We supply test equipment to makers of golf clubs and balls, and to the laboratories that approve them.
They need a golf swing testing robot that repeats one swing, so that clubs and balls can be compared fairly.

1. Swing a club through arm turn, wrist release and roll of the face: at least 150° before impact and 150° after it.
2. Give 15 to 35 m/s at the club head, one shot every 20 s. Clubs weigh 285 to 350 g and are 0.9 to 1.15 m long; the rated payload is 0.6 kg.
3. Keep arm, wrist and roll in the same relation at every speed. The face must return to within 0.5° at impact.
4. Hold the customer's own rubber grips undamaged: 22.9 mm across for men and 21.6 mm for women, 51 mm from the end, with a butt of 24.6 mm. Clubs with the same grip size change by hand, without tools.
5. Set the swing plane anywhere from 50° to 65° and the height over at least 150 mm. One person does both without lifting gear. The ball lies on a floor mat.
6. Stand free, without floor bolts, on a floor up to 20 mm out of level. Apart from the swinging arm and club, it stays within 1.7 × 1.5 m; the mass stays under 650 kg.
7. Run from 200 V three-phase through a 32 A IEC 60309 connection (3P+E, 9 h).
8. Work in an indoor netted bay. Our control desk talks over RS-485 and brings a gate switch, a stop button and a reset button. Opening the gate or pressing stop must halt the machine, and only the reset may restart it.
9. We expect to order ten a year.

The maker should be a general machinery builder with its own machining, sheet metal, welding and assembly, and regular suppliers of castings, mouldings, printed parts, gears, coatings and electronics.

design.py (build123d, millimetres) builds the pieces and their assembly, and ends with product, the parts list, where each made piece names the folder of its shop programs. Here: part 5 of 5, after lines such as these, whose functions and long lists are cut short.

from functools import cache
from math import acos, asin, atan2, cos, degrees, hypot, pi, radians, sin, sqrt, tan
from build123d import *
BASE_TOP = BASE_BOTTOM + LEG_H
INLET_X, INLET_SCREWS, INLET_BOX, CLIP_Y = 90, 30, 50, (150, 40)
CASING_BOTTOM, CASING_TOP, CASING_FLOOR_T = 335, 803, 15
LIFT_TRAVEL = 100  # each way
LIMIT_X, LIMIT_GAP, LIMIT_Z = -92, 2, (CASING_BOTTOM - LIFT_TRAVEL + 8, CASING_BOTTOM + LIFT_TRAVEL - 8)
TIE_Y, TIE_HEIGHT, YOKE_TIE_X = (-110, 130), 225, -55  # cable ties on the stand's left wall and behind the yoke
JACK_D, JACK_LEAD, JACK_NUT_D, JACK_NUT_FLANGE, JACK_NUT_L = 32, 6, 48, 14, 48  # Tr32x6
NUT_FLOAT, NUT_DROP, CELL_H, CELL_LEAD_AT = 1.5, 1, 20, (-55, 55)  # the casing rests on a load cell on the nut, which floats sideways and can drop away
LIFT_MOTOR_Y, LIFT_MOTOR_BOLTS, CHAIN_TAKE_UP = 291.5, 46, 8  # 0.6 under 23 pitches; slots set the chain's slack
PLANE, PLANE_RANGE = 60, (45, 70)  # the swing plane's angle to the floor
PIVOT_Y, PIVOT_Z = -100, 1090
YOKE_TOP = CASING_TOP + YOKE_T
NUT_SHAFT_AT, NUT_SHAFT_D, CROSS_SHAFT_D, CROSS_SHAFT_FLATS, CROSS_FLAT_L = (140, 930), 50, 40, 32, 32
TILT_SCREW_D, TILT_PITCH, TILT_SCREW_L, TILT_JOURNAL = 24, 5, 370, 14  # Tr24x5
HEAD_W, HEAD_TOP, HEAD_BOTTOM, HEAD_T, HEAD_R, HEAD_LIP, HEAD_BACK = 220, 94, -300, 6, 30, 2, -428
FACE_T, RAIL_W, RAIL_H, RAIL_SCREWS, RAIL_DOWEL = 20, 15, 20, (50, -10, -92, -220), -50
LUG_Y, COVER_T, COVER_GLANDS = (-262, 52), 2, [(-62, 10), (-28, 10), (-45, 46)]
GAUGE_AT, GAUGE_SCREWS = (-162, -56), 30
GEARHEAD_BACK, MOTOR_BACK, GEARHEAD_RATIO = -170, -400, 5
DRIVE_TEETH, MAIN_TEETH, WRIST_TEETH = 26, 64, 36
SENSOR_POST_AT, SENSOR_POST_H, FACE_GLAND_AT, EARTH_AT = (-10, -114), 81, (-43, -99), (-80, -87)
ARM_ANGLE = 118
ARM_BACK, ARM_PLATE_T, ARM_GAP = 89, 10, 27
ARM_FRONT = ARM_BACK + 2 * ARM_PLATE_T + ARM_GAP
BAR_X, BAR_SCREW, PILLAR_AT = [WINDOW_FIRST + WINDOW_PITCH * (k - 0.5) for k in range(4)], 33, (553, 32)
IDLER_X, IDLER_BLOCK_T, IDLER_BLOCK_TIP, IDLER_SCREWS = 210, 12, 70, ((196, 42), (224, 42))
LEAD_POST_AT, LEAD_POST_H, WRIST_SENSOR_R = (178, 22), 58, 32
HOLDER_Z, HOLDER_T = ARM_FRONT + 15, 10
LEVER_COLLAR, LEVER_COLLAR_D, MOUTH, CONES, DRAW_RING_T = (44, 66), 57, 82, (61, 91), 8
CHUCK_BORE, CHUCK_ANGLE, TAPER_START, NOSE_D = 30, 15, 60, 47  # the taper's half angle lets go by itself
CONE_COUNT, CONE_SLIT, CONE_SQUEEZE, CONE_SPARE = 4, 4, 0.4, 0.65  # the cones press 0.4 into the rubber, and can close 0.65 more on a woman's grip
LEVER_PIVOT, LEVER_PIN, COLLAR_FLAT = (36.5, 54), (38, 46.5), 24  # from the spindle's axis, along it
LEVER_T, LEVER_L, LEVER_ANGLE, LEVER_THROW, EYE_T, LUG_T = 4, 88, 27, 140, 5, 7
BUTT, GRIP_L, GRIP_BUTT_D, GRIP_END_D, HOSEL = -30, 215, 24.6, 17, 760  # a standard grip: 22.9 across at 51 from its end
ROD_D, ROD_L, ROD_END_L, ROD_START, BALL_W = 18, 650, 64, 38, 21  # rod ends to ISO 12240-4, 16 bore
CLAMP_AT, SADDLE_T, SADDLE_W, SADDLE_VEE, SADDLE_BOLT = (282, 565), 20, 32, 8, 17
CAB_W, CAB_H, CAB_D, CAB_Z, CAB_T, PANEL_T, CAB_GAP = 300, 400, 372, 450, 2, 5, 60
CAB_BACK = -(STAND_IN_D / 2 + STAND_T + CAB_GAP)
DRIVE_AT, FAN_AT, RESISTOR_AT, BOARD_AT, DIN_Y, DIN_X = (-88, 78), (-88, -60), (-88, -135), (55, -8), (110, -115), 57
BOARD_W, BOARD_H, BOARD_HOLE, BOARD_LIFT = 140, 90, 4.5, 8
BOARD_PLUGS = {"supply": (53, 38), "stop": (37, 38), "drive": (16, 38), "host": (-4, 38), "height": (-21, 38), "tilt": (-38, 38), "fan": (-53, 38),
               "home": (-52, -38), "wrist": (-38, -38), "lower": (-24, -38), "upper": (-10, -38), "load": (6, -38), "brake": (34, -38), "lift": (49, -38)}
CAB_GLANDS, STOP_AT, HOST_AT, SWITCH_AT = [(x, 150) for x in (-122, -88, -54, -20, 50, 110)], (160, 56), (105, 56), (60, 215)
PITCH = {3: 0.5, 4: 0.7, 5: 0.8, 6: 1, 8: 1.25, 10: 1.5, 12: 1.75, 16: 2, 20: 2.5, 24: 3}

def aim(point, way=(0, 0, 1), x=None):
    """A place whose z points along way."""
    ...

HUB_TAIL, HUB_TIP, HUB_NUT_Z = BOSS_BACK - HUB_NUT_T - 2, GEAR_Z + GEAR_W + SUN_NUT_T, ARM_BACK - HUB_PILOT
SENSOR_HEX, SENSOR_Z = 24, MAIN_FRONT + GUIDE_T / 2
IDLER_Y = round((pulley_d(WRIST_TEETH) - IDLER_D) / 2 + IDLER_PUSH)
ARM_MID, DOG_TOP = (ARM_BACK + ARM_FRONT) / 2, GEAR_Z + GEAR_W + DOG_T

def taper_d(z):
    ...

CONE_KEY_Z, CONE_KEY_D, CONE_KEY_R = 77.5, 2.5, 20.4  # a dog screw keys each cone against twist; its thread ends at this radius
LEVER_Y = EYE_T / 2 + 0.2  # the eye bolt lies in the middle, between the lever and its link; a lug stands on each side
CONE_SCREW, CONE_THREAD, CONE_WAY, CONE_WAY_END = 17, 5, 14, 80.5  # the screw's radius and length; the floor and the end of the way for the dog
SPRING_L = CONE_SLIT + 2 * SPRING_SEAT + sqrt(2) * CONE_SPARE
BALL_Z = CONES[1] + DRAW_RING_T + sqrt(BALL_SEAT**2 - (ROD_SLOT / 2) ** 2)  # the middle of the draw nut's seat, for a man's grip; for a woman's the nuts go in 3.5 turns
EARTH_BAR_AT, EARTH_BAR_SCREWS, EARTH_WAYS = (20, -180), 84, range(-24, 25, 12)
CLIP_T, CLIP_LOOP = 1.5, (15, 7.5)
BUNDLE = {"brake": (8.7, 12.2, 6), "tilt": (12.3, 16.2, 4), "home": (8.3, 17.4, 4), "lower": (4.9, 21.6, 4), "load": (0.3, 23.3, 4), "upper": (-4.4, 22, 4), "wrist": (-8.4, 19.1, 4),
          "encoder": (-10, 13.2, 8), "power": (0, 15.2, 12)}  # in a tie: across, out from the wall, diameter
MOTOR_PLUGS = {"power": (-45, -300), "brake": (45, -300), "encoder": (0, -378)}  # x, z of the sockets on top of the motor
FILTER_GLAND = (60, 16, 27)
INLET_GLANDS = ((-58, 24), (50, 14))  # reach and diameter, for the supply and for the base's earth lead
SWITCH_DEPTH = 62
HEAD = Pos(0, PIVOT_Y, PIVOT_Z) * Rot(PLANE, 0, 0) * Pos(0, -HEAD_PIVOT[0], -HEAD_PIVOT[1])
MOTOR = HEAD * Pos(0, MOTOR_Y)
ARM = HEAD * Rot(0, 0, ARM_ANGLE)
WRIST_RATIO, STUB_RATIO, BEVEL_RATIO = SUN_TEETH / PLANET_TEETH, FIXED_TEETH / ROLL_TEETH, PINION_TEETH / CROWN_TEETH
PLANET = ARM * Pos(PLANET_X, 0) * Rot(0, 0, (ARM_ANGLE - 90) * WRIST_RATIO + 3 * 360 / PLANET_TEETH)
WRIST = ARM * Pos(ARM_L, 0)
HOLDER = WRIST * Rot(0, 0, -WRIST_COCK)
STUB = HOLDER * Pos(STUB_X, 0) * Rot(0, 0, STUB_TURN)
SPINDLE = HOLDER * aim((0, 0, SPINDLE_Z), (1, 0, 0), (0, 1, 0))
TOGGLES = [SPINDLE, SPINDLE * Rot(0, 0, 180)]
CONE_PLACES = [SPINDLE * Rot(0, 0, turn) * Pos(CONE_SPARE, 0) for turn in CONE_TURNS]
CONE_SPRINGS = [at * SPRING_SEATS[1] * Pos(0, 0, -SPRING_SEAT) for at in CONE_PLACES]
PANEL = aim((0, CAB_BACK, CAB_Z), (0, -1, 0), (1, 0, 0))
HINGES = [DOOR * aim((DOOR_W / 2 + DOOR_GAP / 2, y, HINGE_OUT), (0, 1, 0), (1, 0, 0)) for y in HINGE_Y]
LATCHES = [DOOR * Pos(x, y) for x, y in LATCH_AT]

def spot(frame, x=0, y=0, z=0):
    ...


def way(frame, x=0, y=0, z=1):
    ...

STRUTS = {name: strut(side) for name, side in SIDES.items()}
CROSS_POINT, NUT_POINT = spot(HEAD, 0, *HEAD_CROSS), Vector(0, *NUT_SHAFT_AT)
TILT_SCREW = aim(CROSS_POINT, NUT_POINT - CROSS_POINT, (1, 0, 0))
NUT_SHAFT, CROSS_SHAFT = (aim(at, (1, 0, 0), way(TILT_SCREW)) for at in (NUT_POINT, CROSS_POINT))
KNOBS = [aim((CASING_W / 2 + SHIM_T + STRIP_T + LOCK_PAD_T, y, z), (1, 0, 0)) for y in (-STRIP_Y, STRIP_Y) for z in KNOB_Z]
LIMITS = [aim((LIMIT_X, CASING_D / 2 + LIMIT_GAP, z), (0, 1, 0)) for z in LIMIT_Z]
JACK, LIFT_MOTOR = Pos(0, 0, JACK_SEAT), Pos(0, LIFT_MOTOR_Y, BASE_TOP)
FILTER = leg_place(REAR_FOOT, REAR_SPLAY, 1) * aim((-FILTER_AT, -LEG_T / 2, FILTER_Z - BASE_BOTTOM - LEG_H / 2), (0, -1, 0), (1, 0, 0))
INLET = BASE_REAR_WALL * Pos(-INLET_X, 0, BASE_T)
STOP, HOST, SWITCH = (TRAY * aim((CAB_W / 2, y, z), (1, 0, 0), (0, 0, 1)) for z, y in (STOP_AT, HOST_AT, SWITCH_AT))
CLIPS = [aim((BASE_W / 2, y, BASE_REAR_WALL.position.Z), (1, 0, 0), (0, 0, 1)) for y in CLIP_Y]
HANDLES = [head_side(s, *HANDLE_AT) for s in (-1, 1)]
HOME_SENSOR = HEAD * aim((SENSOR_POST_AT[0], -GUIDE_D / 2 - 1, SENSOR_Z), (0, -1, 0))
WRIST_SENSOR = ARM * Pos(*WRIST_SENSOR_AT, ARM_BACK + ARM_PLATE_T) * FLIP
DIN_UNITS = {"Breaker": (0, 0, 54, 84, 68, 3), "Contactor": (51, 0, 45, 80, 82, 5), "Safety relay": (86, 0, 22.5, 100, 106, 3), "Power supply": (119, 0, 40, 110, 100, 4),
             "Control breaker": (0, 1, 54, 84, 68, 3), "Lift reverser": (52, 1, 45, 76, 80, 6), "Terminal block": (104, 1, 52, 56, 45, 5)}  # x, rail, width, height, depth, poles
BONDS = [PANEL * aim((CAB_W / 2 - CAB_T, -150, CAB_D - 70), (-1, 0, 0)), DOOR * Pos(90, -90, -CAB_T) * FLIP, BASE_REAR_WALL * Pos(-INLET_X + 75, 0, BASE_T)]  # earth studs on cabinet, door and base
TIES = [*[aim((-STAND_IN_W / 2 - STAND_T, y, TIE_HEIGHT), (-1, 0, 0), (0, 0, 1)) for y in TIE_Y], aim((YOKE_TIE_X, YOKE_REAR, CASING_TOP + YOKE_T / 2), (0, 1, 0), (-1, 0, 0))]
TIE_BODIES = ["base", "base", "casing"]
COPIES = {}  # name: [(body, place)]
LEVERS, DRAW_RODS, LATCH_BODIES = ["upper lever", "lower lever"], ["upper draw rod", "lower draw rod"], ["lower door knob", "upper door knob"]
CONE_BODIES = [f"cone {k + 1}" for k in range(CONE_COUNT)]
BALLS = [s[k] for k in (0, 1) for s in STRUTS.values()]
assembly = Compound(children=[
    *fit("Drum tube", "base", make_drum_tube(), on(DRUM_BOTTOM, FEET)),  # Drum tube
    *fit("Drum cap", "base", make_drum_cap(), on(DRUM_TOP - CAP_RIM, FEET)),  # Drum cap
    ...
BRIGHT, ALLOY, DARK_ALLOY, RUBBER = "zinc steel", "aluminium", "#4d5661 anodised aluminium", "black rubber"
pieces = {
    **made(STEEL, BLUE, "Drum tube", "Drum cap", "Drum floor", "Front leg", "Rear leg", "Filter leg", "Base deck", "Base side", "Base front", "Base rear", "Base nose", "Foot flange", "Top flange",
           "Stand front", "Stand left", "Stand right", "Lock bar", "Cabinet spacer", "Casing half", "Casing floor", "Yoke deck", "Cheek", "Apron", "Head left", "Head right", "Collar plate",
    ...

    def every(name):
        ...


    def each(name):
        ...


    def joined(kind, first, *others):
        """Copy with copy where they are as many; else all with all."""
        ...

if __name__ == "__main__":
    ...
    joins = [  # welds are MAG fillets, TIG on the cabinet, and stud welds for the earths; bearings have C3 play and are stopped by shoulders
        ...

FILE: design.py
        *[join for wall in ("Stand left", "Stand right") for join in joined("weld", wall, "Stand front", "Stand rear")],
        *joined("weld", "Stand right", "Lock bar"), *joined("weld", "Stand front", "Cabinet spacer"),
        *joined("weld", "Casing half-1", "Casing half-2"), *joined("weld", "Casing floor", "Casing half"), *joined("weld", "Yoke deck", "Casing half", "Cheek"), *joined("weld", "Apron", "Cheek"),
        *joined("weld", "Head left", "Head right", "Collar plate", "Face rail-1", "Pivot boss-1", "Cover lug-1", "Cover lug-2"),
        *joined("weld", "Head right", "Collar plate", "Face rail-2", "Pivot boss-2", "Cover lug-3", "Cover lug-4"),
        *joined("weld", "Collar plate-1", "Collar web"), *joined("weld", "Collar plate-2", "Collar web"),
        *joined("press", "Base nose", "Nose plug"), *joined("tie", "Tie cradle", "Cable tie"), *joined("press", "Pivot boss", "Pivot bush"),
        *joined("press", "Jack housing", "Jack bearing outer"), *joined("press", "Jack screw", "Jack bearing inner"),
        *joined("press", "Main pulley", "Hub bearing outer"), *joined("press", "Hub shaft", "Hub bearing inner"),
        *joined("press", "Arm rear", "Arm bearing outer-1", "Wrist bearing outer-1"), *joined("press", "Arm front", "Arm bearing outer-2", "Wrist bearing outer-2"),
        *joined("press", "Cross bar-1", "Arm dowel-1"), *joined("press", "Cross bar-4", "Arm dowel-2"), *joined("press", "Face rail", "Face dowel"),
        *joined("press", "Planet shaft", "Arm bearing inner"), *joined("press", "Wrist shaft", "Wrist bearing inner"),
        *joined("press", "Holder plate", "Stub bearing outer", "Wrist dowel"), *joined("press", "Stub shaft", "Stub bearing inner"),
        *joined("press", "Front block", "Front bearing outer"), *joined("press", "Rear block", "Rear bearing outer"), *joined("press", "Spindle", "Front bearing inner", "Rear bearing inner"),
        *joined("press", "Toggle pin", "Toggle lever", "Toggle link"), *joined("glue", "Spindle", "Butt cup"),
        *joined("press", "Lead post", "Lead bush"), *joined("press", "Head left", "Gauge bush"), *joined("rests", "Casing floor", "Load cell"), *joined("rests", "Load cell", "Jack nut"),
        *joined("weld", "Cabinet tray", "Cabinet hood", "Door frame"), *joined("weld", "Cabinet hood", "Door frame"), *joined("weld", "Cabinet back", "Panel lug"),
        *joined("weld", "Door frame", "Door rebate", "Hinge pin"), *joined("weld", "Door rebate", "Weld nut"), *joined("weld", "Door", "Hinge socket"), *joined("glue", "Door rebate", "Door gasket"),
        *joined("weld", "Cord lug-1", "Cabinet hood", "Door rebate"), *joined("weld", "Door", "Cord lug-2", "Bonding stud-2"), *joined("tie", "Door cord", "Cord lug"),
        *joined("weld", "Cabinet tray", "Bonding stud-1"), *joined("weld", "Base rear", "Bonding stud-3"),
        *joined("snap", "DIN rail-1", "Breaker", "Contactor", "Safety relay", "Power supply"), *joined("snap", "DIN rail-2", "Control breaker", "Lift reverser", "Terminal block"),
    ]

    # ============================================================ motion
    def joint(name, kind, parent, moves, frame, travel=None, **more):
        return {"name": name, "type": kind, "on": parent, "moves": moves, "at": frame.position, "axis": way(frame), **({"range": travel} if travel else {}), **more}

    IMPACT = 270 - ARM_ANGLE  # here arm and club hang in line
    SWING = [IMPACT - 175, IMPACT + 175]
    ROLL_RATIO = -STUB_RATIO * BEVEL_RATIO
    UNLOCKED = {f"lock {k + 1}": 360 for k in range(4)}
    CLAMPED, UNCLAMPED = ({name: angle for name in LEVERS} for angle in (0, LEVER_THROW))
    CLUB_OUT = CONES[1] + DRAW_RING_T - BUTT + 25
    STRUT_TRAVEL = [ROD_END_L + 8 + ROD_START + ROD_L, CLAMP_AT[1] - CLAMP_AT[0] - SADDLE_W]
    joints = [
        joint("lift", "slide", "base", "casing", Pos(0, 0, CASING_BOTTOM), [-LIFT_TRAVEL, LIFT_TRAVEL], after={**UNLOCKED, "tilt": 0}),
        joint("jack", "hinge", "base", "jack", JACK),
        joint("lift motor", "hinge", "base", "lift motor", LIFT_MOTOR),
        *[joint(f"lock {k + 1}", "screw", "base", f"knob {k + 1}", at, [0, 18 * 360], pitch=PITCH[10], comes_out=True) for k, at in enumerate(KNOBS)],
        joint("tilt", "hinge", "casing", "head", aim((0, PIVOT_Y, PIVOT_Z), (1, 0, 0)), [angle - PLANE for angle in PLANE_RANGE], holds_by=["Tilt screw-1", "Nut shaft-1"]),
        joint("nut shaft", "hinge", "casing", "nut shaft", NUT_SHAFT),
        joint("handwheel", "turn-slide", "nut shaft", "tilt screw", aim(NUT_POINT, way(TILT_SCREW))),
        joint("cross shaft", "hinge", "head", "cross shaft", CROSS_SHAFT),
        joint("swing", "hinge", "head", "arm", ARM * Pos(0, 0, ARM_MID), SWING),
        joint("drive pulley", "hinge", "head", "drive pulley", MOTOR),
        joint("servo rotor", "hinge", "head", "servo rotor", MOTOR * Pos(0, 0, GEARHEAD_BACK - 90)),
        joint("idler roller", "hinge", "arm", "idler roller", ARM * Pos(IDLER_X, IDLER_Y, ARM_MID)),
        joint("planet", "hinge", "arm", "planet", PLANET * Pos(0, 0, ARM_MID)),
        joint("wrist", "hinge", "arm", "holder", WRIST * Pos(0, 0, ARM_MID), [round(a * WRIST_RATIO, 1) for a in SWING]),
        joint("stub", "hinge", "holder", "stub", STUB * Pos(0, 0, HOLDER_Z)),
        joint("roll", "hinge", "holder", "spindle", SPINDLE, [round(a * WRIST_RATIO * ROLL_RATIO, 1) for a in SWING[::-1]]),
        # The levers' throw moves the cones 12.3 out of the taper: they open to 25.4 at their edges, and the butt of 24.6 slides through.
        *[joint(name, "slide", "spindle", name, at * aim((taper_d(CONE_KEY_Z) / 2 - CONE_SPARE, 0, CONE_KEY_Z), (tan(radians(CHUCK_ANGLE)), 0, 1))) for name, at in zip(CONE_BODIES, CONE_PLACES)],
        joint("chuck", "slide", CONE_BODIES[0], "chuck", CONE_PLACES[0] * aim((CONE_SCREW, 0, CONES[1] + DRAW_RING_T / 2), (1, 0, 0))),
        joint("club", "slide", "spindle", "club", SPINDLE * Pos(0, 0, CONES[0]), [0, CLUB_OUT], after=UNCLAMPED, comes_out=True, holds_by="hand"),  # it slides only with the chuck open, in the operator's hand
        *[joint(name, "hinge", "spindle", name, at * aim((LEVER_PIVOT[0], LEVER_Y, LEVER_PIVOT[1]), (0, 1, 0)), [0, LEVER_THROW], holds_by=[f"Toggle lever-{k + 1}", "Lever collar-1"]) for k, (name, at) in enumerate(zip(LEVERS, TOGGLES))],
        *[joint(name, "hinge", lever, name, at * aim((LEVER_PIN[0], 0, LEVER_PIN[1]), (0, 1, 0))) for name, lever, at in zip(DRAW_RODS, LEVERS, TOGGLES)],
        *[joint(f"{name} eye", "ball", "base", f"{name} lower rod", lower, [-12, 12]) for name, (_, _, lower, _) in STRUTS.items()],
        *[joint(f"{name} strut", "slide", f"{name} lower rod", f"{name} upper rod", lower * Pos(0, ROD_D / 2, CLAMP_AT[0]), [STRUT_TRAVEL[0] - length, STRUT_TRAVEL[1]], holds_by=[f"Strut saddle-{2 * k + 2}", f"Strut rod-{k + 3}"])
          for k, (name, (_, _, lower, length)) in enumerate(STRUTS.items())],
        joint("door", "hinge", "base", "door", HINGES[0], [0, 100], after={name: 13 * 360 for name in LATCH_BODIES}),
        *[joint(name, "screw", "base", name, at, [0, 13 * 360], pitch=PITCH[6], comes_out=True) for name, at in zip(LATCH_BODIES, LATCHES)],
    ]
    loops = [
        *[{"between": ["tilt screw", "cross shaft"], "at": spot(TILT_SCREW, 0, 0, z), "axis": way(TILT_SCREW)} for z in (-CROSS_SHAFT_FLATS / 2, CROSS_SHAFT_FLATS / 2)],  # both ends of the journal
        *[{"between": [f"{name} upper rod", "head"], "type": "ball", "at": high.position, "axis": way(high)} for name, (_, high, _, _) in STRUTS.items()],
        *[{"between": [name, "chuck"], "type": "ball", "at": spot(at, LEVER_PIN[0], 0, BALL_Z), "axis": way(at, 0, 1, 0)} for name, at in zip(DRAW_RODS, TOGGLES)],
        *[{"between": ["chuck", name], "type": "slot", "at": spot(at, CONE_SCREW, 0, CONES[1] + DRAW_RING_T / 2), "axis": way(at), "along": way(at, 1, 0, 0)} for name, at in zip(CONE_BODIES[1:], CONE_PLACES[1:])],
    ]

    couples = [
        {"follows": "jack", "drive": "lift", "ratio": -360 / JACK_LEAD, "between": ["Jack screw-1", "Jack nut-1"]},
        {"follows": "handwheel.turn", "drive": "handwheel.slide", "ratio": 360 / TILT_PITCH, "between": ["Tilt screw-1", "Nut shaft-1"]},
        {"follows": "lift motor", "drive": "jack", "between": ["Sprocket-2", "Sprocket-1"], "belt": "Chain-1"},
        {"follows": "drive pulley", "drive": "swing", "between": ["Drive pulley-1", "Main pulley-1"], "belt": "Main belt-1"},
        {"follows": "servo rotor", "drive": "drive pulley", "ratio": GEARHEAD_RATIO, "between": ["Gearhead input-1", "Gearhead output-1"], "unit": True},
        {"follows": "planet", "drive": "swing", "ratio": WRIST_RATIO, "between": ["Planet gear-1", "Sun gear-1"]},
        {"follows": "wrist", "drive": "planet", "between": ["Wrist pulley-2", "Wrist pulley-1"], "belt": "Wrist belt-1"},
        {"follows": "stub", "drive": "wrist", "ratio": STUB_RATIO, "between": ["Roll gear-1", "Fixed gear-1"]},
        {"follows": "roll", "drive": "stub", "ratio": -BEVEL_RATIO, "between": ["Bevel crown-1", "Bevel pinion-1"]},
    ]

    # ============================================================ order of assembly
    def place_of(copy):
        name, _, number = copy.rpartition("-")
        return COPIES[name][int(number) - 1][1]

    def put(names, travel, local=(0, 0, 1), frame=None, singly=False):
        """Steps for these pieces or copies, which come along a way given in a frame, or in each copy's own."""
        steps = {}
        for copy in (copy for name in names.split(", ") for copy in each(name)):
            along = way(place_of(copy) if frame is None else frame, *local)
            steps.setdefault(copy if singly else tuple(round(v, 3) + 0 for v in along), {"put": [], "from": along, "travel": travel})["put"].append(copy)
        return list(steps.values())

    def together(names, travel, local=(0, 0, 1), frame=None):
        """The parts of one bought unit."""
        copies = [copy for name in names.split(", ") for copy in each(name)]
        return [{"put": copies, "from": way(place_of(copies[0]) if frame is None else frame, *local), "travel": travel}]

    def bearing(name, number, travel, local=(0, 0, 1), frame=None):
        return together(f"{name} bearing outer-{number}, {name} bearing inner-{number}", travel, local, frame)

    def led(name, *moves):
        """A piece that comes by several straight moves, given from its place outward."""
        return [{"put": each(name), "path": list(moves)}]

    def first(name):
        return [{"put": [each(name)[0]]}]

    def aside(name, steps, along=None, travel=0, **more):
        return [{"group": name, "steps": steps}, {"put": [f"@{name}"], **({"from": along, "travel": travel} if along else more)}]

    def end(size, number):
        return put(f"{size} end washer-{number}", 15) + put(f"{size} end screw-{number}", 30)

    WORLD, BACK, SIDEWAYS = Pos(), (0, 0, -1), (1, 0, 0)
    base = [
        *first("Base deck"), *put("Base side, Base front, Base rear", 120, BACK, WORLD, True), *put("Base nose", 40), *put("Bonding stud-3", 15),
        *put("Front leg, Rear leg, Filter leg", 60, SIDEWAYS, singly=True),
        *[step for k in range(1, 5) for step in aside(f"drum {k}", first(f"Drum tube-{k}") + put(f"Drum floor-{k}", 70, BACK) + (put(f"Drum ballast-{k - 2}", 130) if k > 2 else []) + put(f"Drum cap-{k}", 30), (0, 0, 1), 200)],
        *[step for k in range(1, 5) for step in aside(f"pad {k}", first(f"Levelling screw-{k}") + put(f"Foot lock nut-{k}", 70, BACK) + put(f"Foot pad-{k}", 10, BACK) + put(f"Pad washer-{k}", 15)
                                                      + put(f"Pad screw-{k}", 20) + put(f"Foot sole-{k}", 10, BACK), BACK, 100)],
    ]
    jack = [
        *aside("jack", first("Jack housing") + bearing("Jack", 1, 30) + bearing("Jack", 2, 30, BACK) + put("Jack screw", 100), (0, 0, 1), 100), *put("Jack housing screw", 30),
        *together("Lift motor, Lift motor shaft", 100), *put("Motor nut bar", 120, BACK), *put("Lift motor screw", 45), *put("Sprocket key", 10, SIDEWAYS), *put("Sprocket", 40, BACK),
        {"put": ["Chain-1"], "in_place": "wound"}, *end("Small", 1), *end("Small", 2),
    ]
    stand = [
        *first("Foot flange"), *put("Stand front, Stand rear, Stand left, Stand right", 30, singly=True), *put("Lock bar", 30), *put("Top flange", 30), *put("Cabinet spacer", 30),
    ]
    casing = [
        *first("Casing half-1"), *put("Casing half-2", 30, BACK), *put("Casing floor", 50, BACK), *put("Yoke deck", 30), *put("Cheek", 30, frame=WORLD), *put("Apron", 30),
        *put("Strip shim", 20), *put("Slide strip", 20), *put("Strip screw", 20), *put("Load cell", 30, BACK), *put("Jack nut", 60, BACK), *put("Jack nut screw", 55),
    ]
    housing = [
        *first("Head left"), *put("Head right", 30, BACK), *put("Pivot boss", 40, BACK), *put("Face rail", 50), *put("Cover lug", 30),
        *put("Collar plate-2", 200), *put("Collar web", 200, frame=HEAD, singly=True), *put("Collar plate-1", 120), *put("Pivot bush", 45),
        *[step for k, at in enumerate(HANDLES, 1) for step in aside(f"handle {k}", first(f"Handle plate-{k}") + put(f"Handle-{k}", 10) + put(f"Handle screw-{2 * k - 1}, Handle screw-{2 * k}", 15), way(at), 20)],
        *put("Handle plate screw", 35),
        *put("Strut stud", 30), *[step for copy in every("Stud nut") for step in led(copy, way(place_of(copy)) * 40, way(HEAD) * 120)],
    ]
    face = [
        *first("Face plate"), *put("Hub boss", 40, BACK), *put("Boss screw", 40), *put("Sensor post", 20), *put("Sensor post screw", 40),
        *aside("hub shaft", first("Hub shaft") + put("Hub shaft key", 15, SIDEWAYS), way(HEAD), 140), *put("Hub lock nut-1", 20),
        *together("Gearhead, Gearhead output, Gearhead input", 110, BACK), *put("Gearhead screw", 40), *together("Servo motor, Servo rotor", 80, BACK), *put("Motor screw", 40),
        *put("Face gland", 15), *put("Earth washer", 10), *put("Earth screw", 35), *put("Earth nut", 15),
    ]
    head = [
        *housing, *aside("face", face, way(HEAD), 420), *put("Face dowel", 35, BACK), *put("Face screw", 35), *put("Edge screw", 20),
        *aside("cover", first("Rear cover") + put("Cable gland-7, Cable gland-8, Cable gland-9", 15) + put("Gland nut-7, Gland nut-8, Gland nut-9", 15), way(HEAD, *BACK), 100), *put("Cover screw", 15),
        *put("Cross shaft", 240), *put("Gauge bush", 18, BACK), *put("Angle gauge", 20), *put("Gauge screw", 35),
    ]
    tilt = [
        *put("Trunnion shim", 10), *put("Trunnion", 60), *put("Trunnion washer", 10), *put("Trunnion bolt", 30), *put("Nut shaft", 270), *put("Nut shaft washer", 15), *put("Large end screw-3, Large end screw-4", 30),
        *led("Thrust washer-1", way(TILT_SCREW) * 30, Vector(0, 300, 300)), *put("Tilt screw", 300),
        *[step for name, out in (("Thrust washer-2", 25), ("Tilt washer", 22), ("Tilt nut", 18)) for step in led(name, way(TILT_SCREW) * -out, Vector(40, 0, 0), way(HEAD, 0, 1, 0) * 400)],
        *put("Stop sleeve", 110), *put("Handwheel key", 10, SIDEWAYS), *put("Handwheel", 40), *end("Small", 3),
    ]

    def strut_steps(k):
        """k: 1 left, 2 right."""
        def rod(n):
            return first(f"Strut rod-{n}") + put(f"Rod lock nut-{n}", 45, BACK) + together(f"Rod end-{n}, Rod end ball-{n}", 40, BACK)

        clamps = [step for c in (2 * k - 1, 2 * k) for step in put(f"Strut saddle-{c}, Strut saddle-{c + 4}", 20, BACK) + put(f"Clamp bolt-{2 * c - 1}, Clamp bolt-{2 * c}", 90)
                  + put(f"Clamp washer-{2 * c - 1}, Clamp washer-{2 * c}", 25) + put(f"Clamp nut-{2 * c - 1}, Clamp nut-{2 * c}", 25)]
        hook = place_of(f"Strut bracket-{k}")
        return [
            *led(f"Strut bracket-{k}", way(hook, 0, 1, 0) * 9.5, way(hook, 1, 0, 0) * 60),
            *aside(f"bracket screw {k}", first(f"Bracket screw-{k}") + put(f"Bracket nut-{k}", 26, BACK), BACK, 26), *put(f"Eye bolt-{k}", 60), *put(f"Eye washer-{k}", 45),
            *aside(f"lower rod {k}", rod(k), way(BALLS[k - 1]), 45), *put(f"Eye nut-{k}", 25), *aside(f"upper rod {k}", rod(k + 2), way(BALLS[k + 1]), 45), *put(f"Eye nut-{k + 2}", 25), *clamps,
        ]

    main_drive = [
        *bearing("Hub", 1, 170),
        *aside("main pulley", first("Main pulley") + put("Belt guide-1", 10) + put(", ".join(every("Guide screw")[:6]), 15), way(HEAD), 170), *bearing("Hub", 2, 110), *put("Hub lock nut-2", 90),
        *put("Drive key", 10, SIDEWAYS), *put("Drive pulley", 70), *end("Large", 2), *put("Main belt", 160), *put("Belt guide-2", 110), *put(", ".join(every("Guide screw")[6:]), 15),
    ]

    def toggle(k):
        return first(f"Toggle lever-{k}") + put(f"Toggle pin-{k}", 10, BACK) + put(f"Draw rod-{k}", 15, (0, -1, 0)) + put(f"Toggle link-{k}", 10, BACK)

    spindle = [
        *first("Spindle"), *put("Butt cup", 130), *put("Lever collar", 180, BACK), *put("Collar set screw", 12), *bearing("Front", 1, 150, BACK), *put("Front block", 150, BACK),
        *[step for k, at in enumerate(TOGGLES, 1) for step in aside(f"toggle {k}", toggle(k), way(at, *SIDEWAYS), 30)], *put("Pivot screw", 15),
    ]
    stub = first("Stub shaft") + put("Roll gear", 45) + put("Roll gear screw", 45)
    holder = [
        *first("Holder plate"), *put("Wrist dowel", 15, BACK), *bearing("Stub", 1, 10, BACK), *put("Stub spacer", 10), *bearing("Stub", 2, 10, BACK),
        *put("Rear block", 20, frame=HOLDER), *put("Block screw-1, Block screw-2", 20),
        *aside("stub", stub, way(HOLDER, *BACK), 45), *put("Pinion key", 8, SIDEWAYS), *put("Bevel pinion", 60), *put("Pinion washer", 50), *put("Pinion screw", 50),
        *aside("spindle", spindle, way(SPINDLE), 150), *put("Block screw-3, Block screw-4", 20), *bearing("Rear", 1, 70, BACK), *put("Spindle spacer", 60, BACK), *put("Bevel crown", 30, BACK),
        *put("Tail washer", 10), *put("Tail screw", 20), *put("Crown screw", 20), *put("Wrist shaft", 20, BACK), *put("Wrist flange screw", 70),
    ]
    wrist_drive = first("Wrist pulley") + put("Wrist belt", 30) + put("Wrist pulley-2", 30, BACK) + put("Pulley flange", 10) + put("Flange screw", 15)
    cones = [*first("Draw ring"), *put("Grip cone", 20, SIDEWAYS, singly=True), *put("Cone screw", 20), *put("Cone spring", 12, (0, 0, -1), SPINDLE)]
    stroke, spread = way(SPINDLE) * 12.3, [way(at, *SIDEWAYS) * 3.25 for at in CONE_PLACES]
    opened = {"Draw ring-1": stroke, **{copy: stroke + out for name in ("Grip cone", "Cone screw") for copy, out in zip(every(name), spread)},
              **{copy: stroke + (spread[k - 1] + spread[k % CONE_COUNT]) / 2 for k, copy in enumerate(every("Cone spring"), 1)}}
    arm = [
        *first("Arm front"), *put("Cross bar, Arm pillar", 20, BACK), *put("Arm dowel", 50, BACK), *put("Front plate screw", 25), *bearing("Arm", 2, 15), *bearing("Wrist", 2, 15), *put("Fixed gear", 20), *put("Fixed gear screw", 25),
        *aside("holder", holder, way(ARM), 65), *put("Planet shaft", 60), *put("Arm key", 8, SIDEWAYS), *aside("wrist drive", wrist_drive, way(ARM, *BACK), 55), *put("Hub ring", 40, BACK),
        *put("Arm rear", 20), *put("Rear plate screw", 25), *bearing("Arm", 1, 15, BACK), *bearing("Wrist", 1, 15, BACK), *end("Small", 4), *end("Small", 5), *put("Wrist sensor", 15), *put("Sensor nut-2", 25),
        *aside("idler", first("Idler block") + together("Idler stud, Idler roller", 20, BACK), path=[way(ARM, 0, -1, 0) * IDLER_Y, way(ARM) * 50]), *put("Idler washer", 10), *put("Idler screw", 25),
        *put("Idler lug", 20, (0, 1, 0)), *put("Idler lug screw", 25),
        *[step for k in (1, 2) for step in aside(f"idler jack {k}", first(f"Idler jack screw-{k}") + put(f"Idler jack nut-{k}", 25, BACK), way(ARM, 0, 1, 0), 25)], *put("Lead post", 15), *put("Lead bush", 18),
    ]
    gears = [
        *put("Hub bolt", 65), *put("Planet spacer", 45), *put("Dog key, Sun key", 8, SIDEWAYS), *put("Sun gear", 40), *put("Sun nut", 20),
        *aside("planet gear", first("Planet gear") + put("Dog screw", 45) + put("Drive dog", 30) + put("Dog nut", 20), way(ARM), 45), *end("Small", 6),
    ]
    cabinet = [
        *first("Cabinet tray"), *put("Bonding stud-1", 15), *put("Bonding nut-1", 15), *put("Cabinet hood", 220, BACK), *put("Cord lug-1", 40, frame=PANEL),
        *aside("door frame", first("Door frame") + put("Door rebate", 10, BACK) + put("Weld nut", 10) + put("Hinge pin", 15, frame=PANEL), way(PANEL), 20), *put("Door gasket", 10),
        *put(", ".join(every("Cable gland")[:6]), 15), *put("Stop button", 40), *put("Host socket", 25), *put(", ".join(["Stop button nut", *every("Gland nut")[:6], "Gland nut-10"]), 40),
        *put("Main switch", 15, BACK), *put("Switch handle", 15),
    ]
    panel = [
        *first("Cabinet back"), *put("Panel lug", 20, frame=PANEL), *put("Fan, Brake resistor, DIN rail, Servo drive, Earth bar", 30), *put("Stud washer", 10), *put("Fan screw, Panel screw, Drive screw, Earth stud", 35),
        *put("Board spacer", 15), *put("Interface board", 15), *put("Board screw", 20), *put(", ".join(DIN_UNITS), 30, singly=True),
    ]
    electrics = [
        *aside("panel", panel, way(PANEL), 30), *put("Cabinet bolt", 25), *aside("cabinet", cabinet, way(PANEL), 220), *put("Case screw", 20),
        *put("Mains filter, Mains inlet, Bonding nut-3, Cable clip", 20), *put("Filter screw, Clip screw", 20), *put("Inlet screw", 65),
    ]
    door = first("Door") + put("Hinge socket", 15, frame=PANEL) + put("Cord lug-2", 15, BACK, PANEL) + put("Bonding stud-2", 15) + put("Bonding nut-2", 15)
    order = [
        *base, *jack, *aside("stand", stand, (0, 0, 1), 350), *put("Stand bolt", 35), *put("Limit switch", 25), *put("Limit switch nut", 40), *put("Lock pad", 15, BACK),
        *aside("casing", casing, (0, 0, 1), 400), *end("Large", 1), *put("Lock knob", 45), *aside("head", head, way(HEAD), 250), *tilt, *strut_steps(1), *strut_steps(2),
        *put("Home sensor", 45), *put("Sensor nut-1", 20), *main_drive, *aside("arm", arm, way(ARM), 100), *gears,
        *put("Nose plug", 30), *put("Hatch cover", 15), *put("Hatch screw", 15), *electrics, *put("Tie cradle", 15), *put("Cradle screw", 20), *[{"put": [tie], "in_place": "tied"} for tie in every("Cable tie")],
        *aside("door", door, turn={"at": HINGES[0].position, "axis": way(HINGES[0]), "angle": 90}, path=[(0, 0, 25)]), {"put": ["Door cord-1"], "in_place": "tied"}, *put("Door knob", 20),
        *put("Draw nut-3, Draw nut-4", 30, BACK), *aside("cones", cones, way(SPINDLE), 50),
        {**together("Club grip, Club shaft, Club ferrule, Club head, Club face", CLUB_OUT)[0], "aside": opened},  # later clubs go in with the levers open
        *put("Cone key", 10), *put("Draw nut-1, Draw nut-2", 15),
    ]

    # ============================================================ electrics
    # 200 V three-phase, 30 A: inlet > filter > terminal block > main switch > breaker > contactor > servo drive (17 A, 51 A peak) and lift reverser (1.2 A, with its motor breaker).
    # 200 V, 4 A: breaker > control breaker > power supply. All terminals are finger-safe, and the door's knobs need their key.
    # Earth: inlet > base; inlet > terminal block > earth bar on the back panel > servo drive, power supply, lift reverser, case > door.
    # Each motor's fourth core starts at the earth terminal of its drive or reverser; the swing motor's goes on to the head's face plate.
    # 24 V, 2.5 A: power supply > safety relay (0.17 A) and interface board, which feeds the brake (0.8 A), three contactor coils (0.13 A each), the fan (0.08 A) and seven sensors (0.15 A in all).
    # Swing motor: servo drive, 4 x 4 mm2. Its encoder: servo drive, screened. Its brake: the board's brake output. Braking resistor: servo drive; its thermal switch lies in the contactor's coil lead.
    # Lift motor, with its own brake across two phases: lift reverser, whose coils are the board's lift outputs.
    # Home, wrist, lower and upper sensors, and the load cell's two limits: the board's six inputs. Gates on the board, not its program, cut "up" at the upper switch or over 3.6 kN,
    # and "down" at the lower switch or under 0.3 kN. The limits lie outside the casing's weight and its slide's friction; a tight strut clamp or lock knob trips them before struts or tilt screw take harm.
    # RS-485: control computer > host socket > board > servo drive, lift encoder and angle gauge. From height, tilt and the club's length the controller refuses a swing that would meet the floor, and it holds every club to 35 m/s.
    # Stop circuit, category 3: two channels run from the safety relay through the stop button's two contacts, and by four poles of the host socket through the bay's gate switch and the desk's stop button.
    # Opened, the instant contacts cut the lift coils and make the drive brake under power; after 0.3 s the delayed ones cut both safe-torque-off inputs, the contactor's coil and the brake.
    # Only the reset button on the desk, outside the bay, restarts it: by two more poles, in series with the contactor's mirror contact. Belts and gears are open, so the robot stands in a netted bay.
    # The board's plugs: only sockets with the same pin-out take the same plug. JST VH 2: supply. XH 2: fan; 3: the four switches; 4: lift encoder, angle gauge; 5: stop; 6: drive. PH 2: brake; 3: lift; 4: load cell; 5: host.
    # Glands that pass several leads have inserts with a hole for each; they are drawn with one bore
    def at(body, frame, point, heading):
        return [body, spot(frame, *point), way(frame, *heading)]

    def fixed(point, heading):
        return at("base", WORLD, point, heading)

    def inside(point, heading):
        return at("base", PANEL, point, heading)

    def cable(d, *through, finish=RUBBER):
        return {"d": d, "finish": finish, "through": list(through)}

    def backward(through):
        return [[body, point, -heading] for body, point, heading in through[::-1]]

    def terminal(name, pole, row):
        x, rail, w, h, deep, poles = DIN_UNITS[name]
        return x + w * (pole + 0.5) / poles - w / 2, DIN_Y[rail] + row * (h / 2 - 5), PANEL_T + deep

    def plug(name):
        return BOARD_AT[0] + BOARD_PLUGS[name][0], BOARD_AT[1] + BOARD_PLUGS[name][1], PANEL_T + BOARD_LIFT + 1.6

    def arch(a, b, rise):
        """Out of one terminal, over at this height, and into another."""
        across = Vector(b[0] - a[0], b[1] - a[1])
        r = min(across.length / 2, rise - max(a[2], b[2]))
        start, end, along = Vector(a[0], a[1], rise), Vector(b[0], b[1], rise), tuple(across)
        tops = [start + across.normalized() * r, end - across.normalized() * r] if across.length > 2 * r + 10 else [(start + end) / 2]
        up, down = ([inside((*q[:2], rise - r), (0, 0, s))] if rise - r > q[2] + 5 else [] for q, s in ((a, 1), (b, -1)))
        return [inside(a, (0, 0, 1)), *up, *[inside(tuple(top), along) for top in tops], *down, inside(b, (0, 0, -1))]

    def floor_gland(k, dx=0, dz=0):
        x, z = CAB_GLANDS[k]
        return [inside((x + dx, y - CAB_H / 2, z + dz), (0, -1, 0)) for y in (12, -23)]

    def to_floor(start, k, dx=0, dz=0):
        """From a terminal on the panel, forward and then down through a gland."""
        x, z = CAB_GLANDS[k]
        return [inside(start, (0, 0, 1)), inside((*start[:2], z + dz - 45), (0, 0, 1)), inside((start[0] + (x - start[0]) / 8, start[1] - 45, z + dz), ((x - start[0]) / 200, -1, 0)), *floor_gland(k, dx, dz)]

    def tied(name, k):
        across, out, _ = BUNDLE[name]
        return [at(TIE_BODIES[k], TIES[k], (across, y, out), (0, 1, 0)) for y in (-14, 14)]

    def left_side(name, x):
        """From under the cabinet, over the left front leg and along the stand."""
        across, out, _ = BUNDLE[name]
        return [fixed((x - 22, CAB_BACK - 100, 180), (-1, 1.6, 0)), fixed((-160 - out, CAB_BACK - 10, TIE_HEIGHT - 8 + across), (-0.1, 1, 0.15)), *tied(name, 0), *tied(name, 1)]

    def to_yoke(name, x):
        """On up behind the stand, in a loop that gives the lift its slack."""
        across, out, _ = BUNDLE[name]
        return [*left_side(name, x), fixed((-120 - out, 400, 290 + across), (0.3, 1, 0.8)), fixed((-105 - across, 485 + out, 480), (0, 0, 1)), *tied(name, 2)]

    def to_head(name, x, k, dx=0, dy=0):
        """From the yoke in a bow that gives the tilt its slack, through the rear cover."""
        gx, gy = COVER_GLANDS[k][0] + dx, COVER_GLANDS[k][1] + dy
        return [*to_yoke(name, x), at("head", HEAD, (gx, gy, HEAD_BACK - 190), (0, 0, 1)), at("head", HEAD, (gx, gy, HEAD_BACK - 24), (0, 0, 1)), at("head", HEAD, (gx, gy, HEAD_BACK + 11), (0, 0, 1))]

    def motor_plug(name):
        x, z = MOTOR_PLUGS[name]
        return at("head", MOTOR, (x, 105, z), (0, -1, 0))

    def from_drive(k, dx=0):
        return [inside((CAB_GLANDS[k][0] + dx, DRIVE_AT[1] - 72, CAB_GLANDS[k][1]), (0, -1, 0)), *floor_gland(k, dx)]

    def earth_way(k):
        return EARTH_BAR_AT[0] + EARTH_WAYS[k], EARTH_BAR_AT[1], PANEL_T + 10

    def out_of(point, height):
        return [inside(point, (0, 0, 1)), inside((*point[:2], height), (0, 0, 1))]

    def from_switch(y):
        x, (height, depth) = SWITCH_DEPTH - CAB_W / 2, SWITCH_AT
        return [inside((x, height - CAB_H / 2 + y, depth), (1, 0, 0)), inside((x + 20, height - CAB_H / 2 + y, depth), (1, 0, 0))]

    def to_left_wall(start, end):
        """From a terminal of the safety relay, over the board, to the back of the stop button or the host socket."""
        return [*out_of(start, 118), inside((start[0] - 25, 40, 142), (-1, -1, 0)), inside((-10, end.Z - CAB_Z + 12, 112), (-1, -0.4, -0.6)), fixed(tuple(end + Vector(30, 0, 0)), (-1, 0, 0)), fixed(tuple(end), (-1, 0, 0))]

    def to_lift_motor(start, dx, out):
        """Over the right front leg and along the base."""
        return [*to_floor(start, 4, dx), fixed((CAB_GLANDS[4][0] + 30, CAB_BACK - 110 - out, 184), (1, 1, 0)), fixed((176 + out, CAB_BACK, 208), (0.3, 1, 0.1)), fixed((182 + out, 0, 214), (0, 1, 0)),
                fixed((235 + out, 250, 215), (0, 1, 0.1)), fixed((170, 310 + out, 260), (-1, 0, 0.25))]

    def limit_lead(k):
        name, z = ("lower", "upper")[k], LIMIT_Z[k]
        return cable(4, *to_floor(plug(name), 3, 5 * k - 2.5, -2.5), *left_side(name, CAB_GLANDS[3][0]), fixed((-150, 262, (z + 232) / 2), (1, 1, (z - 232) / 80)), fixed((LIMIT_X, 256, z), (0, -1, 0)),
                     fixed(tuple(spot(LIMITS[k], 0, 0, 45)), (0, -1, 0)))

    DRIVE_SIDE, STOP_BACK, LEAD_Z = DRIVE_AT[0] + 45, spot(STOP, 0, 0, -34), ARM_FRONT + LEAD_POST_H - 7
    (LEAD_X, LEAD_Y), HOST_BACK, EARTH = LEAD_POST_AT, spot(HOST, 0, 0, -18), "#7fae2a plastic"
    cables = [
        cable(12, at("base", INLET, (INLET_GLANDS[0][0], 0, INLET_BOX / 2), (-1, 0, 0)), fixed((250, 440, 130), (1, 0.5, 0.1)), at("base", FILTER, (95, 70, -85), (0.4, 1, 0.5)), at("base", FILTER, (125, 100, -16), (0.2, 0, 1)),
              at("base", FILTER, (122, 60, 32), (-0.3, -1, 0)), at("base", FILTER, FILTER_GLAND, (-1, 0, 0))),
        cable(12, at("base", FILTER, (-FILTER_GLAND[0], *FILTER_GLAND[1:]), (-1, 0, 0)), *[at("base", clip, (CLIP_LOOP[0], y, CLIP_LOOP[1] + 0.1), (0, 1, 0)) for clip in CLIPS for y in (-10, 10)],
              fixed((200, -100, 202), (0, -1, 0)), fixed((186, CAB_BACK - 20, 192), (-0.4, -1, -0.1)),
              fixed((CAB_GLANDS[5][0] + 24, CAB_BACK - 102, 178), (-1, -1.6, 0)), *backward([inside(terminal("Terminal block", 2, 1), (0, 0, 1)), inside((104, -92, 100), (0, 0, 1)), inside((107, -142, 150), (0, -1, 0)), *floor_gland(5)]), finish="#d8b4b0 plastic"),
        cable(9, *from_switch(-10), inside((25, -126, 212), (1, 0.5, -0.2)), *backward(out_of(terminal("Terminal block", 0, 1), 150))),
        cable(9, *from_switch(10), inside((-24, -70, 215), (0.1, 1, 0)), inside((-5, 90, 215), (0.1, 1, 0)), *backward(out_of(terminal("Breaker", 1, 1), 155))),
        cable(9, *arch(terminal("Breaker", 1, -1), terminal("Contactor", 1, 1), 128)),
        cable(9, inside(terminal("Contactor", 1, -1), (0, 0, 1)), inside((*terminal("Contactor", 1, -1)[:2], 105), (0, 0, 1)), inside((-5, 70, 150), (-1, 0, 0)), inside((DRIVE_SIDE, 70, 150), (-1, 0, 0))),
        cable(9, *arch(terminal("Breaker", 0, -1), terminal("Control breaker", 0, 1), 125)),
        cable(6, *arch(terminal("Control breaker", 1, -1), terminal("Power supply", 1, 1), 205)),
        cable(7, *arch(terminal("Contactor", 2, -1), terminal("Lift reverser", 3, -1), 135)),
        cable(4, *arch(terminal("Terminal block", 4, -1), earth_way(4), 100), finish=EARTH),
        cable(4, *arch(terminal("Lift reverser", 0, -1), earth_way(1), 112), finish=EARTH),
        cable(4, *arch(terminal("Power supply", 3, -1), earth_way(2), 168), finish=EARTH),
        cable(4, *out_of(earth_way(0), 95), inside((-10, -140, 125), (-0.1, 1, 0)), inside((-18, 20, 125), (0, 1, 0)), inside((DRIVE_SIDE, 45, 125), (-1, 0, 0)), finish=EARTH),
        cable(4, *out_of(earth_way(3), 110), inside((80, -165, 240), (0.4, 0.1, 1)), at("base", BONDS[0], (0, 0, 10), (0, 0, -1)), finish=EARTH),
        cable(4, at("base", BONDS[0], (0, 0, 10), (0, 0, 1)), inside((70, -160, CAB_D - 75), (-1, 0, 0)), inside((40, -125, CAB_D - 62), (0, 1, 0.3)), at("door", BONDS[1], (0, 0, 10), (0, 0, -1)), finish=EARTH),
        cable(4, at("base", INLET, (INLET_GLANDS[1][0], 0, INLET_BOX / 2), (1, 0, 0)), at("base", BONDS[2], (0, 0, 10), (0, 0, -1)), finish=EARTH),
        cable(4, at("head", MOTOR, (MOTOR_PLUGS["power"][0], 90, MOTOR_PLUGS["power"][1] + 15), (0, 0, 1)), at("head", HEAD, (*EARTH_AT, -120), (0, 0, 1)), at("head", HEAD, (*EARTH_AT, -FACE_T - 8.4), (0, 0, 1)), finish=EARTH),
        cable(4, *arch(terminal("Power supply", 1, -1), plug("supply"), 125)),
        cable(4, *arch(terminal("Power supply", 3, 1), terminal("Safety relay", 1, 1), 140)),
        cable(4, *arch(terminal("Contactor", 3, 1), terminal("Safety relay", 0, 1), 135)),
        cable(5, *arch(terminal("Safety relay", 2, -1), plug("stop"), 132)),
        cable(5, *out_of(terminal("Safety relay", 2, 1), 135), inside((55, 135, 175), (-1, -0.3, 0)), inside((DRIVE_SIDE, 120, 175), (-1, 0, 0))),
        cable(4, *arch(plug("lift"), terminal("Lift reverser", 5, 1), 105)),
        cable(5, *to_left_wall(terminal("Safety relay", 0, -1), STOP_BACK + Vector(0, 0, 4))),
        cable(4, fixed(tuple(STOP_BACK - Vector(0, 0, 4)), (1, 0, 0)), fixed(tuple((STOP_BACK + HOST_BACK) / 2 + Vector(32, 0, 0)), (0, 0, -1)), fixed(tuple(HOST_BACK + Vector(0, 0, 6)), (-1, 0, 0))),
        cable(4, *arch(plug("stop"), (RESISTOR_AT[0] + 3, RESISTOR_AT[1], PANEL_T + 31), 110)),
        cable(4, *arch((RESISTOR_AT[0] - 3, RESISTOR_AT[1], PANEL_T + 31), terminal("Contactor", 4, -1), 120)),
        cable(6, inside(plug("drive"), (0, 0, 1)), inside((*plug("drive")[:2], 50), (0, 0, 1)), inside((22, 25, 85), (-1, 0, 0)), inside((DRIVE_SIDE, 25, 85), (-1, 0, 0))),
        cable(6, inside(plug("host"), (0, 0, 1)), inside((*plug("host")[:2], 30), (0, 0, 1)), inside((10, 0, 62), (-1, -1, 0)), fixed(tuple(HOST_BACK + Vector(37, 0, 0)), (-1, 0, 0)), fixed(tuple(HOST_BACK), (-1, 0, 0))),
        cable(5, *to_left_wall(terminal("Safety relay", 1, -1), HOST_BACK - Vector(0, 0, 6))),
        cable(6, inside((-60, DRIVE_AT[1] - 72, 100), (0, -1, 0)), inside((-62, -90, 100), (0, -1, 0)), inside((-64, RESISTOR_AT[1], 55), (0, 0, -1)), inside((-64, RESISTOR_AT[1], PANEL_T + 24), (0, 0, -1))),
        cable(3, *arch(plug("fan"), (FAN_AT[0] + 38, FAN_AT[1] + 22, PANEL_T + 25), 48)),
        cable(12, *from_drive(0), *to_head("power", CAB_GLANDS[0][0], 0), motor_plug("power")),
        cable(8, *from_drive(1), *to_head("encoder", CAB_GLANDS[1][0], 1, 2.3), motor_plug("encoder")),
        cable(4, *to_floor(plug("tilt"), 3, -2.5, 2.5), *to_head("tilt", CAB_GLANDS[3][0], 1, -4.3), at("head", HEAD, (-45, 10, -340), (-0.3, 0, 1)), at("head", HEAD, (-95, -75, -200), (0, -1, 1)),
              at("head", HEAD, (-80, GAUGE_AT[0], GAUGE_AT[1] - 14), (0, 0, 1)), at("head", HEAD, (16 - HEAD_W / 2, *GAUGE_AT), (-1, 0, 0)), at("head", HEAD, (-HEAD_W / 2, *GAUGE_AT), (-1, 0, 0))),
        cable(4, *to_floor(plug("load"), 3, 2.5, 2.5), *to_yoke("load", CAB_GLANDS[3][0]), at("casing", WORLD, (YOKE_TIE_X, 165, YOKE_TOP + 50), (0, -1, 0)), at("casing", WORLD, (YOKE_TIE_X, 120, YOKE_TOP), (0, 0, -1)),
              at("casing", WORLD, (*CELL_LEAD_AT, CASING_BOTTOM + 80), (0, 0, -1)), at("casing", WORLD, (*CELL_LEAD_AT, CASING_BOTTOM + CELL_H + 3), (0, 0, -1)), at("casing", WORLD, (-31, 31, CASING_BOTTOM + 6), (1, -1, 0))),
        cable(6, *to_floor(plug("brake"), 2, 3), *to_head("brake", CAB_GLANDS[2][0], 2, 3), motor_plug("brake")),
        cable(4, *to_floor(plug("home"), 2, -3, 2.5), *to_head("home", CAB_GLANDS[2][0], 2, -3, -2.5), at("head", HEAD, (*FACE_GLAND_AT, -90), (0, 0, 1)), at("head", HEAD, (*FACE_GLAND_AT, 16), (0, 0, 1)),
              at("head", HEAD, (-35, -132, 55), (0.1, -1, 0.7)), at("head", HEAD, (-22, -153, SENSOR_Z - 1.5), (1, 0, 0.2)), at("head", HOME_SENSOR, (0, 0, 46), (0, 0, -1))),
        cable(4, *to_floor(plug("wrist"), 2, -3, -2.5), *to_head("wrist", CAB_GLANDS[2][0], 2, -3, 2.5), at("head", HEAD, (0, 0, HUB_TAIL - 30), (0, 0, 1)), at("head", HEAD, (0, 0, HUB_TIP), (0, 0, 1)),
              at("arm", ARM, (45, -4, HUB_TIP + 30), (1, 0, 0)), at("arm", ARM, (LEAD_X - 12, LEAD_Y, LEAD_Z), (1, 0, 0)), at("arm", ARM, (LEAD_X + 9, LEAD_Y, LEAD_Z), (1, 0, 0)),
              at("arm", ARM, (BAR_X[1] - 28, LEAD_Y, ARM_FRONT + 5), (0, 0, -1)), at("arm", ARM, (BAR_X[1] - 13, LEAD_Y, ARM_MID), (1, 0, 0)), at("arm", ARM, (BAR_X[3] + 15, LEAD_Y, ARM_MID), (1, 0, 0)),
              at("arm", ARM, (BAR_X[3] + 50, 14, ARM_BACK - 15), (0.3, 0, -1)), at("arm", ARM, (BAR_X[3] + 82, 5, ARM_BACK - 46), (1, 0, 0)), at("arm", WRIST_SENSOR, (0, 0, 26), (0, 0, -1))),
        limit_lead(0),
        limit_lead(1),
        cable(8, *to_lift_motor(terminal("Lift reverser", 2, 1), 2.3, 0), fixed((69, LIFT_MOTOR_Y, BASE_TOP + 150), (0, 0, 1))),
        cable(4, *to_lift_motor(plug("height"), -4.3, 7), fixed((115, LIFT_MOTOR_Y + 10, BASE_TOP + 200), (0, 0, 1)), fixed((29, LIFT_MOTOR_Y, BASE_TOP + 280), (-1, 0, 0))),
    ]

    bodies = {"base": []}
    for name, copies in COPIES.items():
        for k, (body, _) in enumerate(copies):
            bodies.setdefault(body, []).append(f"{name}-{k + 1}")
    SWING_RATIO = GEARHEAD_RATIO * MAIN_TEETH / DRIVE_TEETH
    product = {
        "name": "Golf swing testing robot",
        "yearly": 10,
        "pieces": pieces,
        "bodies": bodies,
        "joins": joins,
        "joints": joints,
        "loops": loops,
        "couples": couples,
        "springs": [{"copy": f"Cone spring-{k + 1}", "from": [CONE_BODIES[k], spot(at)], "to": [CONE_BODIES[(k + 1) % CONE_COUNT], spot(at, 0, 0, SPRING_L)]} for k, at in enumerate(CONE_SPRINGS)],
        "slings": [["Door cord-1", "base", "door"]],
        "stops": [{"joint": "lift", "at": -LIFT_TRAVEL, "between": ["Jack nut-1", "Jack screw-1"]}, {"joint": "lift", "at": LIFT_TRAVEL, "between": ["Jack nut-1", "Large end washer-1"]},
                  {"joint": "tilt", "at": PLANE_RANGE[0] - PLANE, "between": ["Stop sleeve-1", "Nut shaft-1"]}],
        "drives": [  # 35 m/s at the club's head takes 1,040 deg/s and 190 N m; the drive's current limit sets the peak
            {"joint": "swing", "by": ["Servo motor-1", "Servo rotor-1"], "rated": round(16.7 * SWING_RATIO * 0.9), "peak": 450, "speed": 1200, "brake": True},
            {"joint": "lift", "by": ["Lift motor-1", "Lift motor shaft-1"], "rated": 6000, "peak": 8000, "speed": 6, "brake": True},
        ],
        "tools": [{"on": "Spindle-1", "at": spot(SPINDLE, 0, 0, MOUTH), "payload_kg": 0.6}],
        "tolerances": {"together": [["Wrist shaft", "Holder plate"]]},
        "cables": cables,
        "order": order,
        "show": [
            {"move": UNCLAMPED, "seconds": 0.4}, {"move": {"club": CLUB_OUT}, "seconds": 0.4}, {"move": {"club": 0}, "seconds": 0.4}, {"move": CLAMPED, "seconds": 0.4},
            {"move": {"swing": IMPACT}, "seconds": 1.2}, {"move": {"swing": -15}, "seconds": 1.2}, {"move": {"swing": SWING[1] - 5}, "seconds": 0.9}, {"move": {"swing": 0}, "seconds": 1.5},
            {"move": UNLOCKED, "seconds": 0.3}, {"move": {"lift": 60, "tilt": -8}, "seconds": 1}, {"move": {"lift": 0, "tilt": 0}, "seconds": 0.8},
        ],
        "spec": {
            "grams": 560000,
            "volts": 200,
            "watts": 3800,
            "loads": [{"on": "Spindle-1", "newtons": 830, "way": way(SPINDLE), "at": spot(SPINDLE, 0, 0, MOUTH)}],  # the pull at impact at 1,200 deg/s: spindle and chuck 405, a driver of 350 g and 1,168 long 425
        },
    }
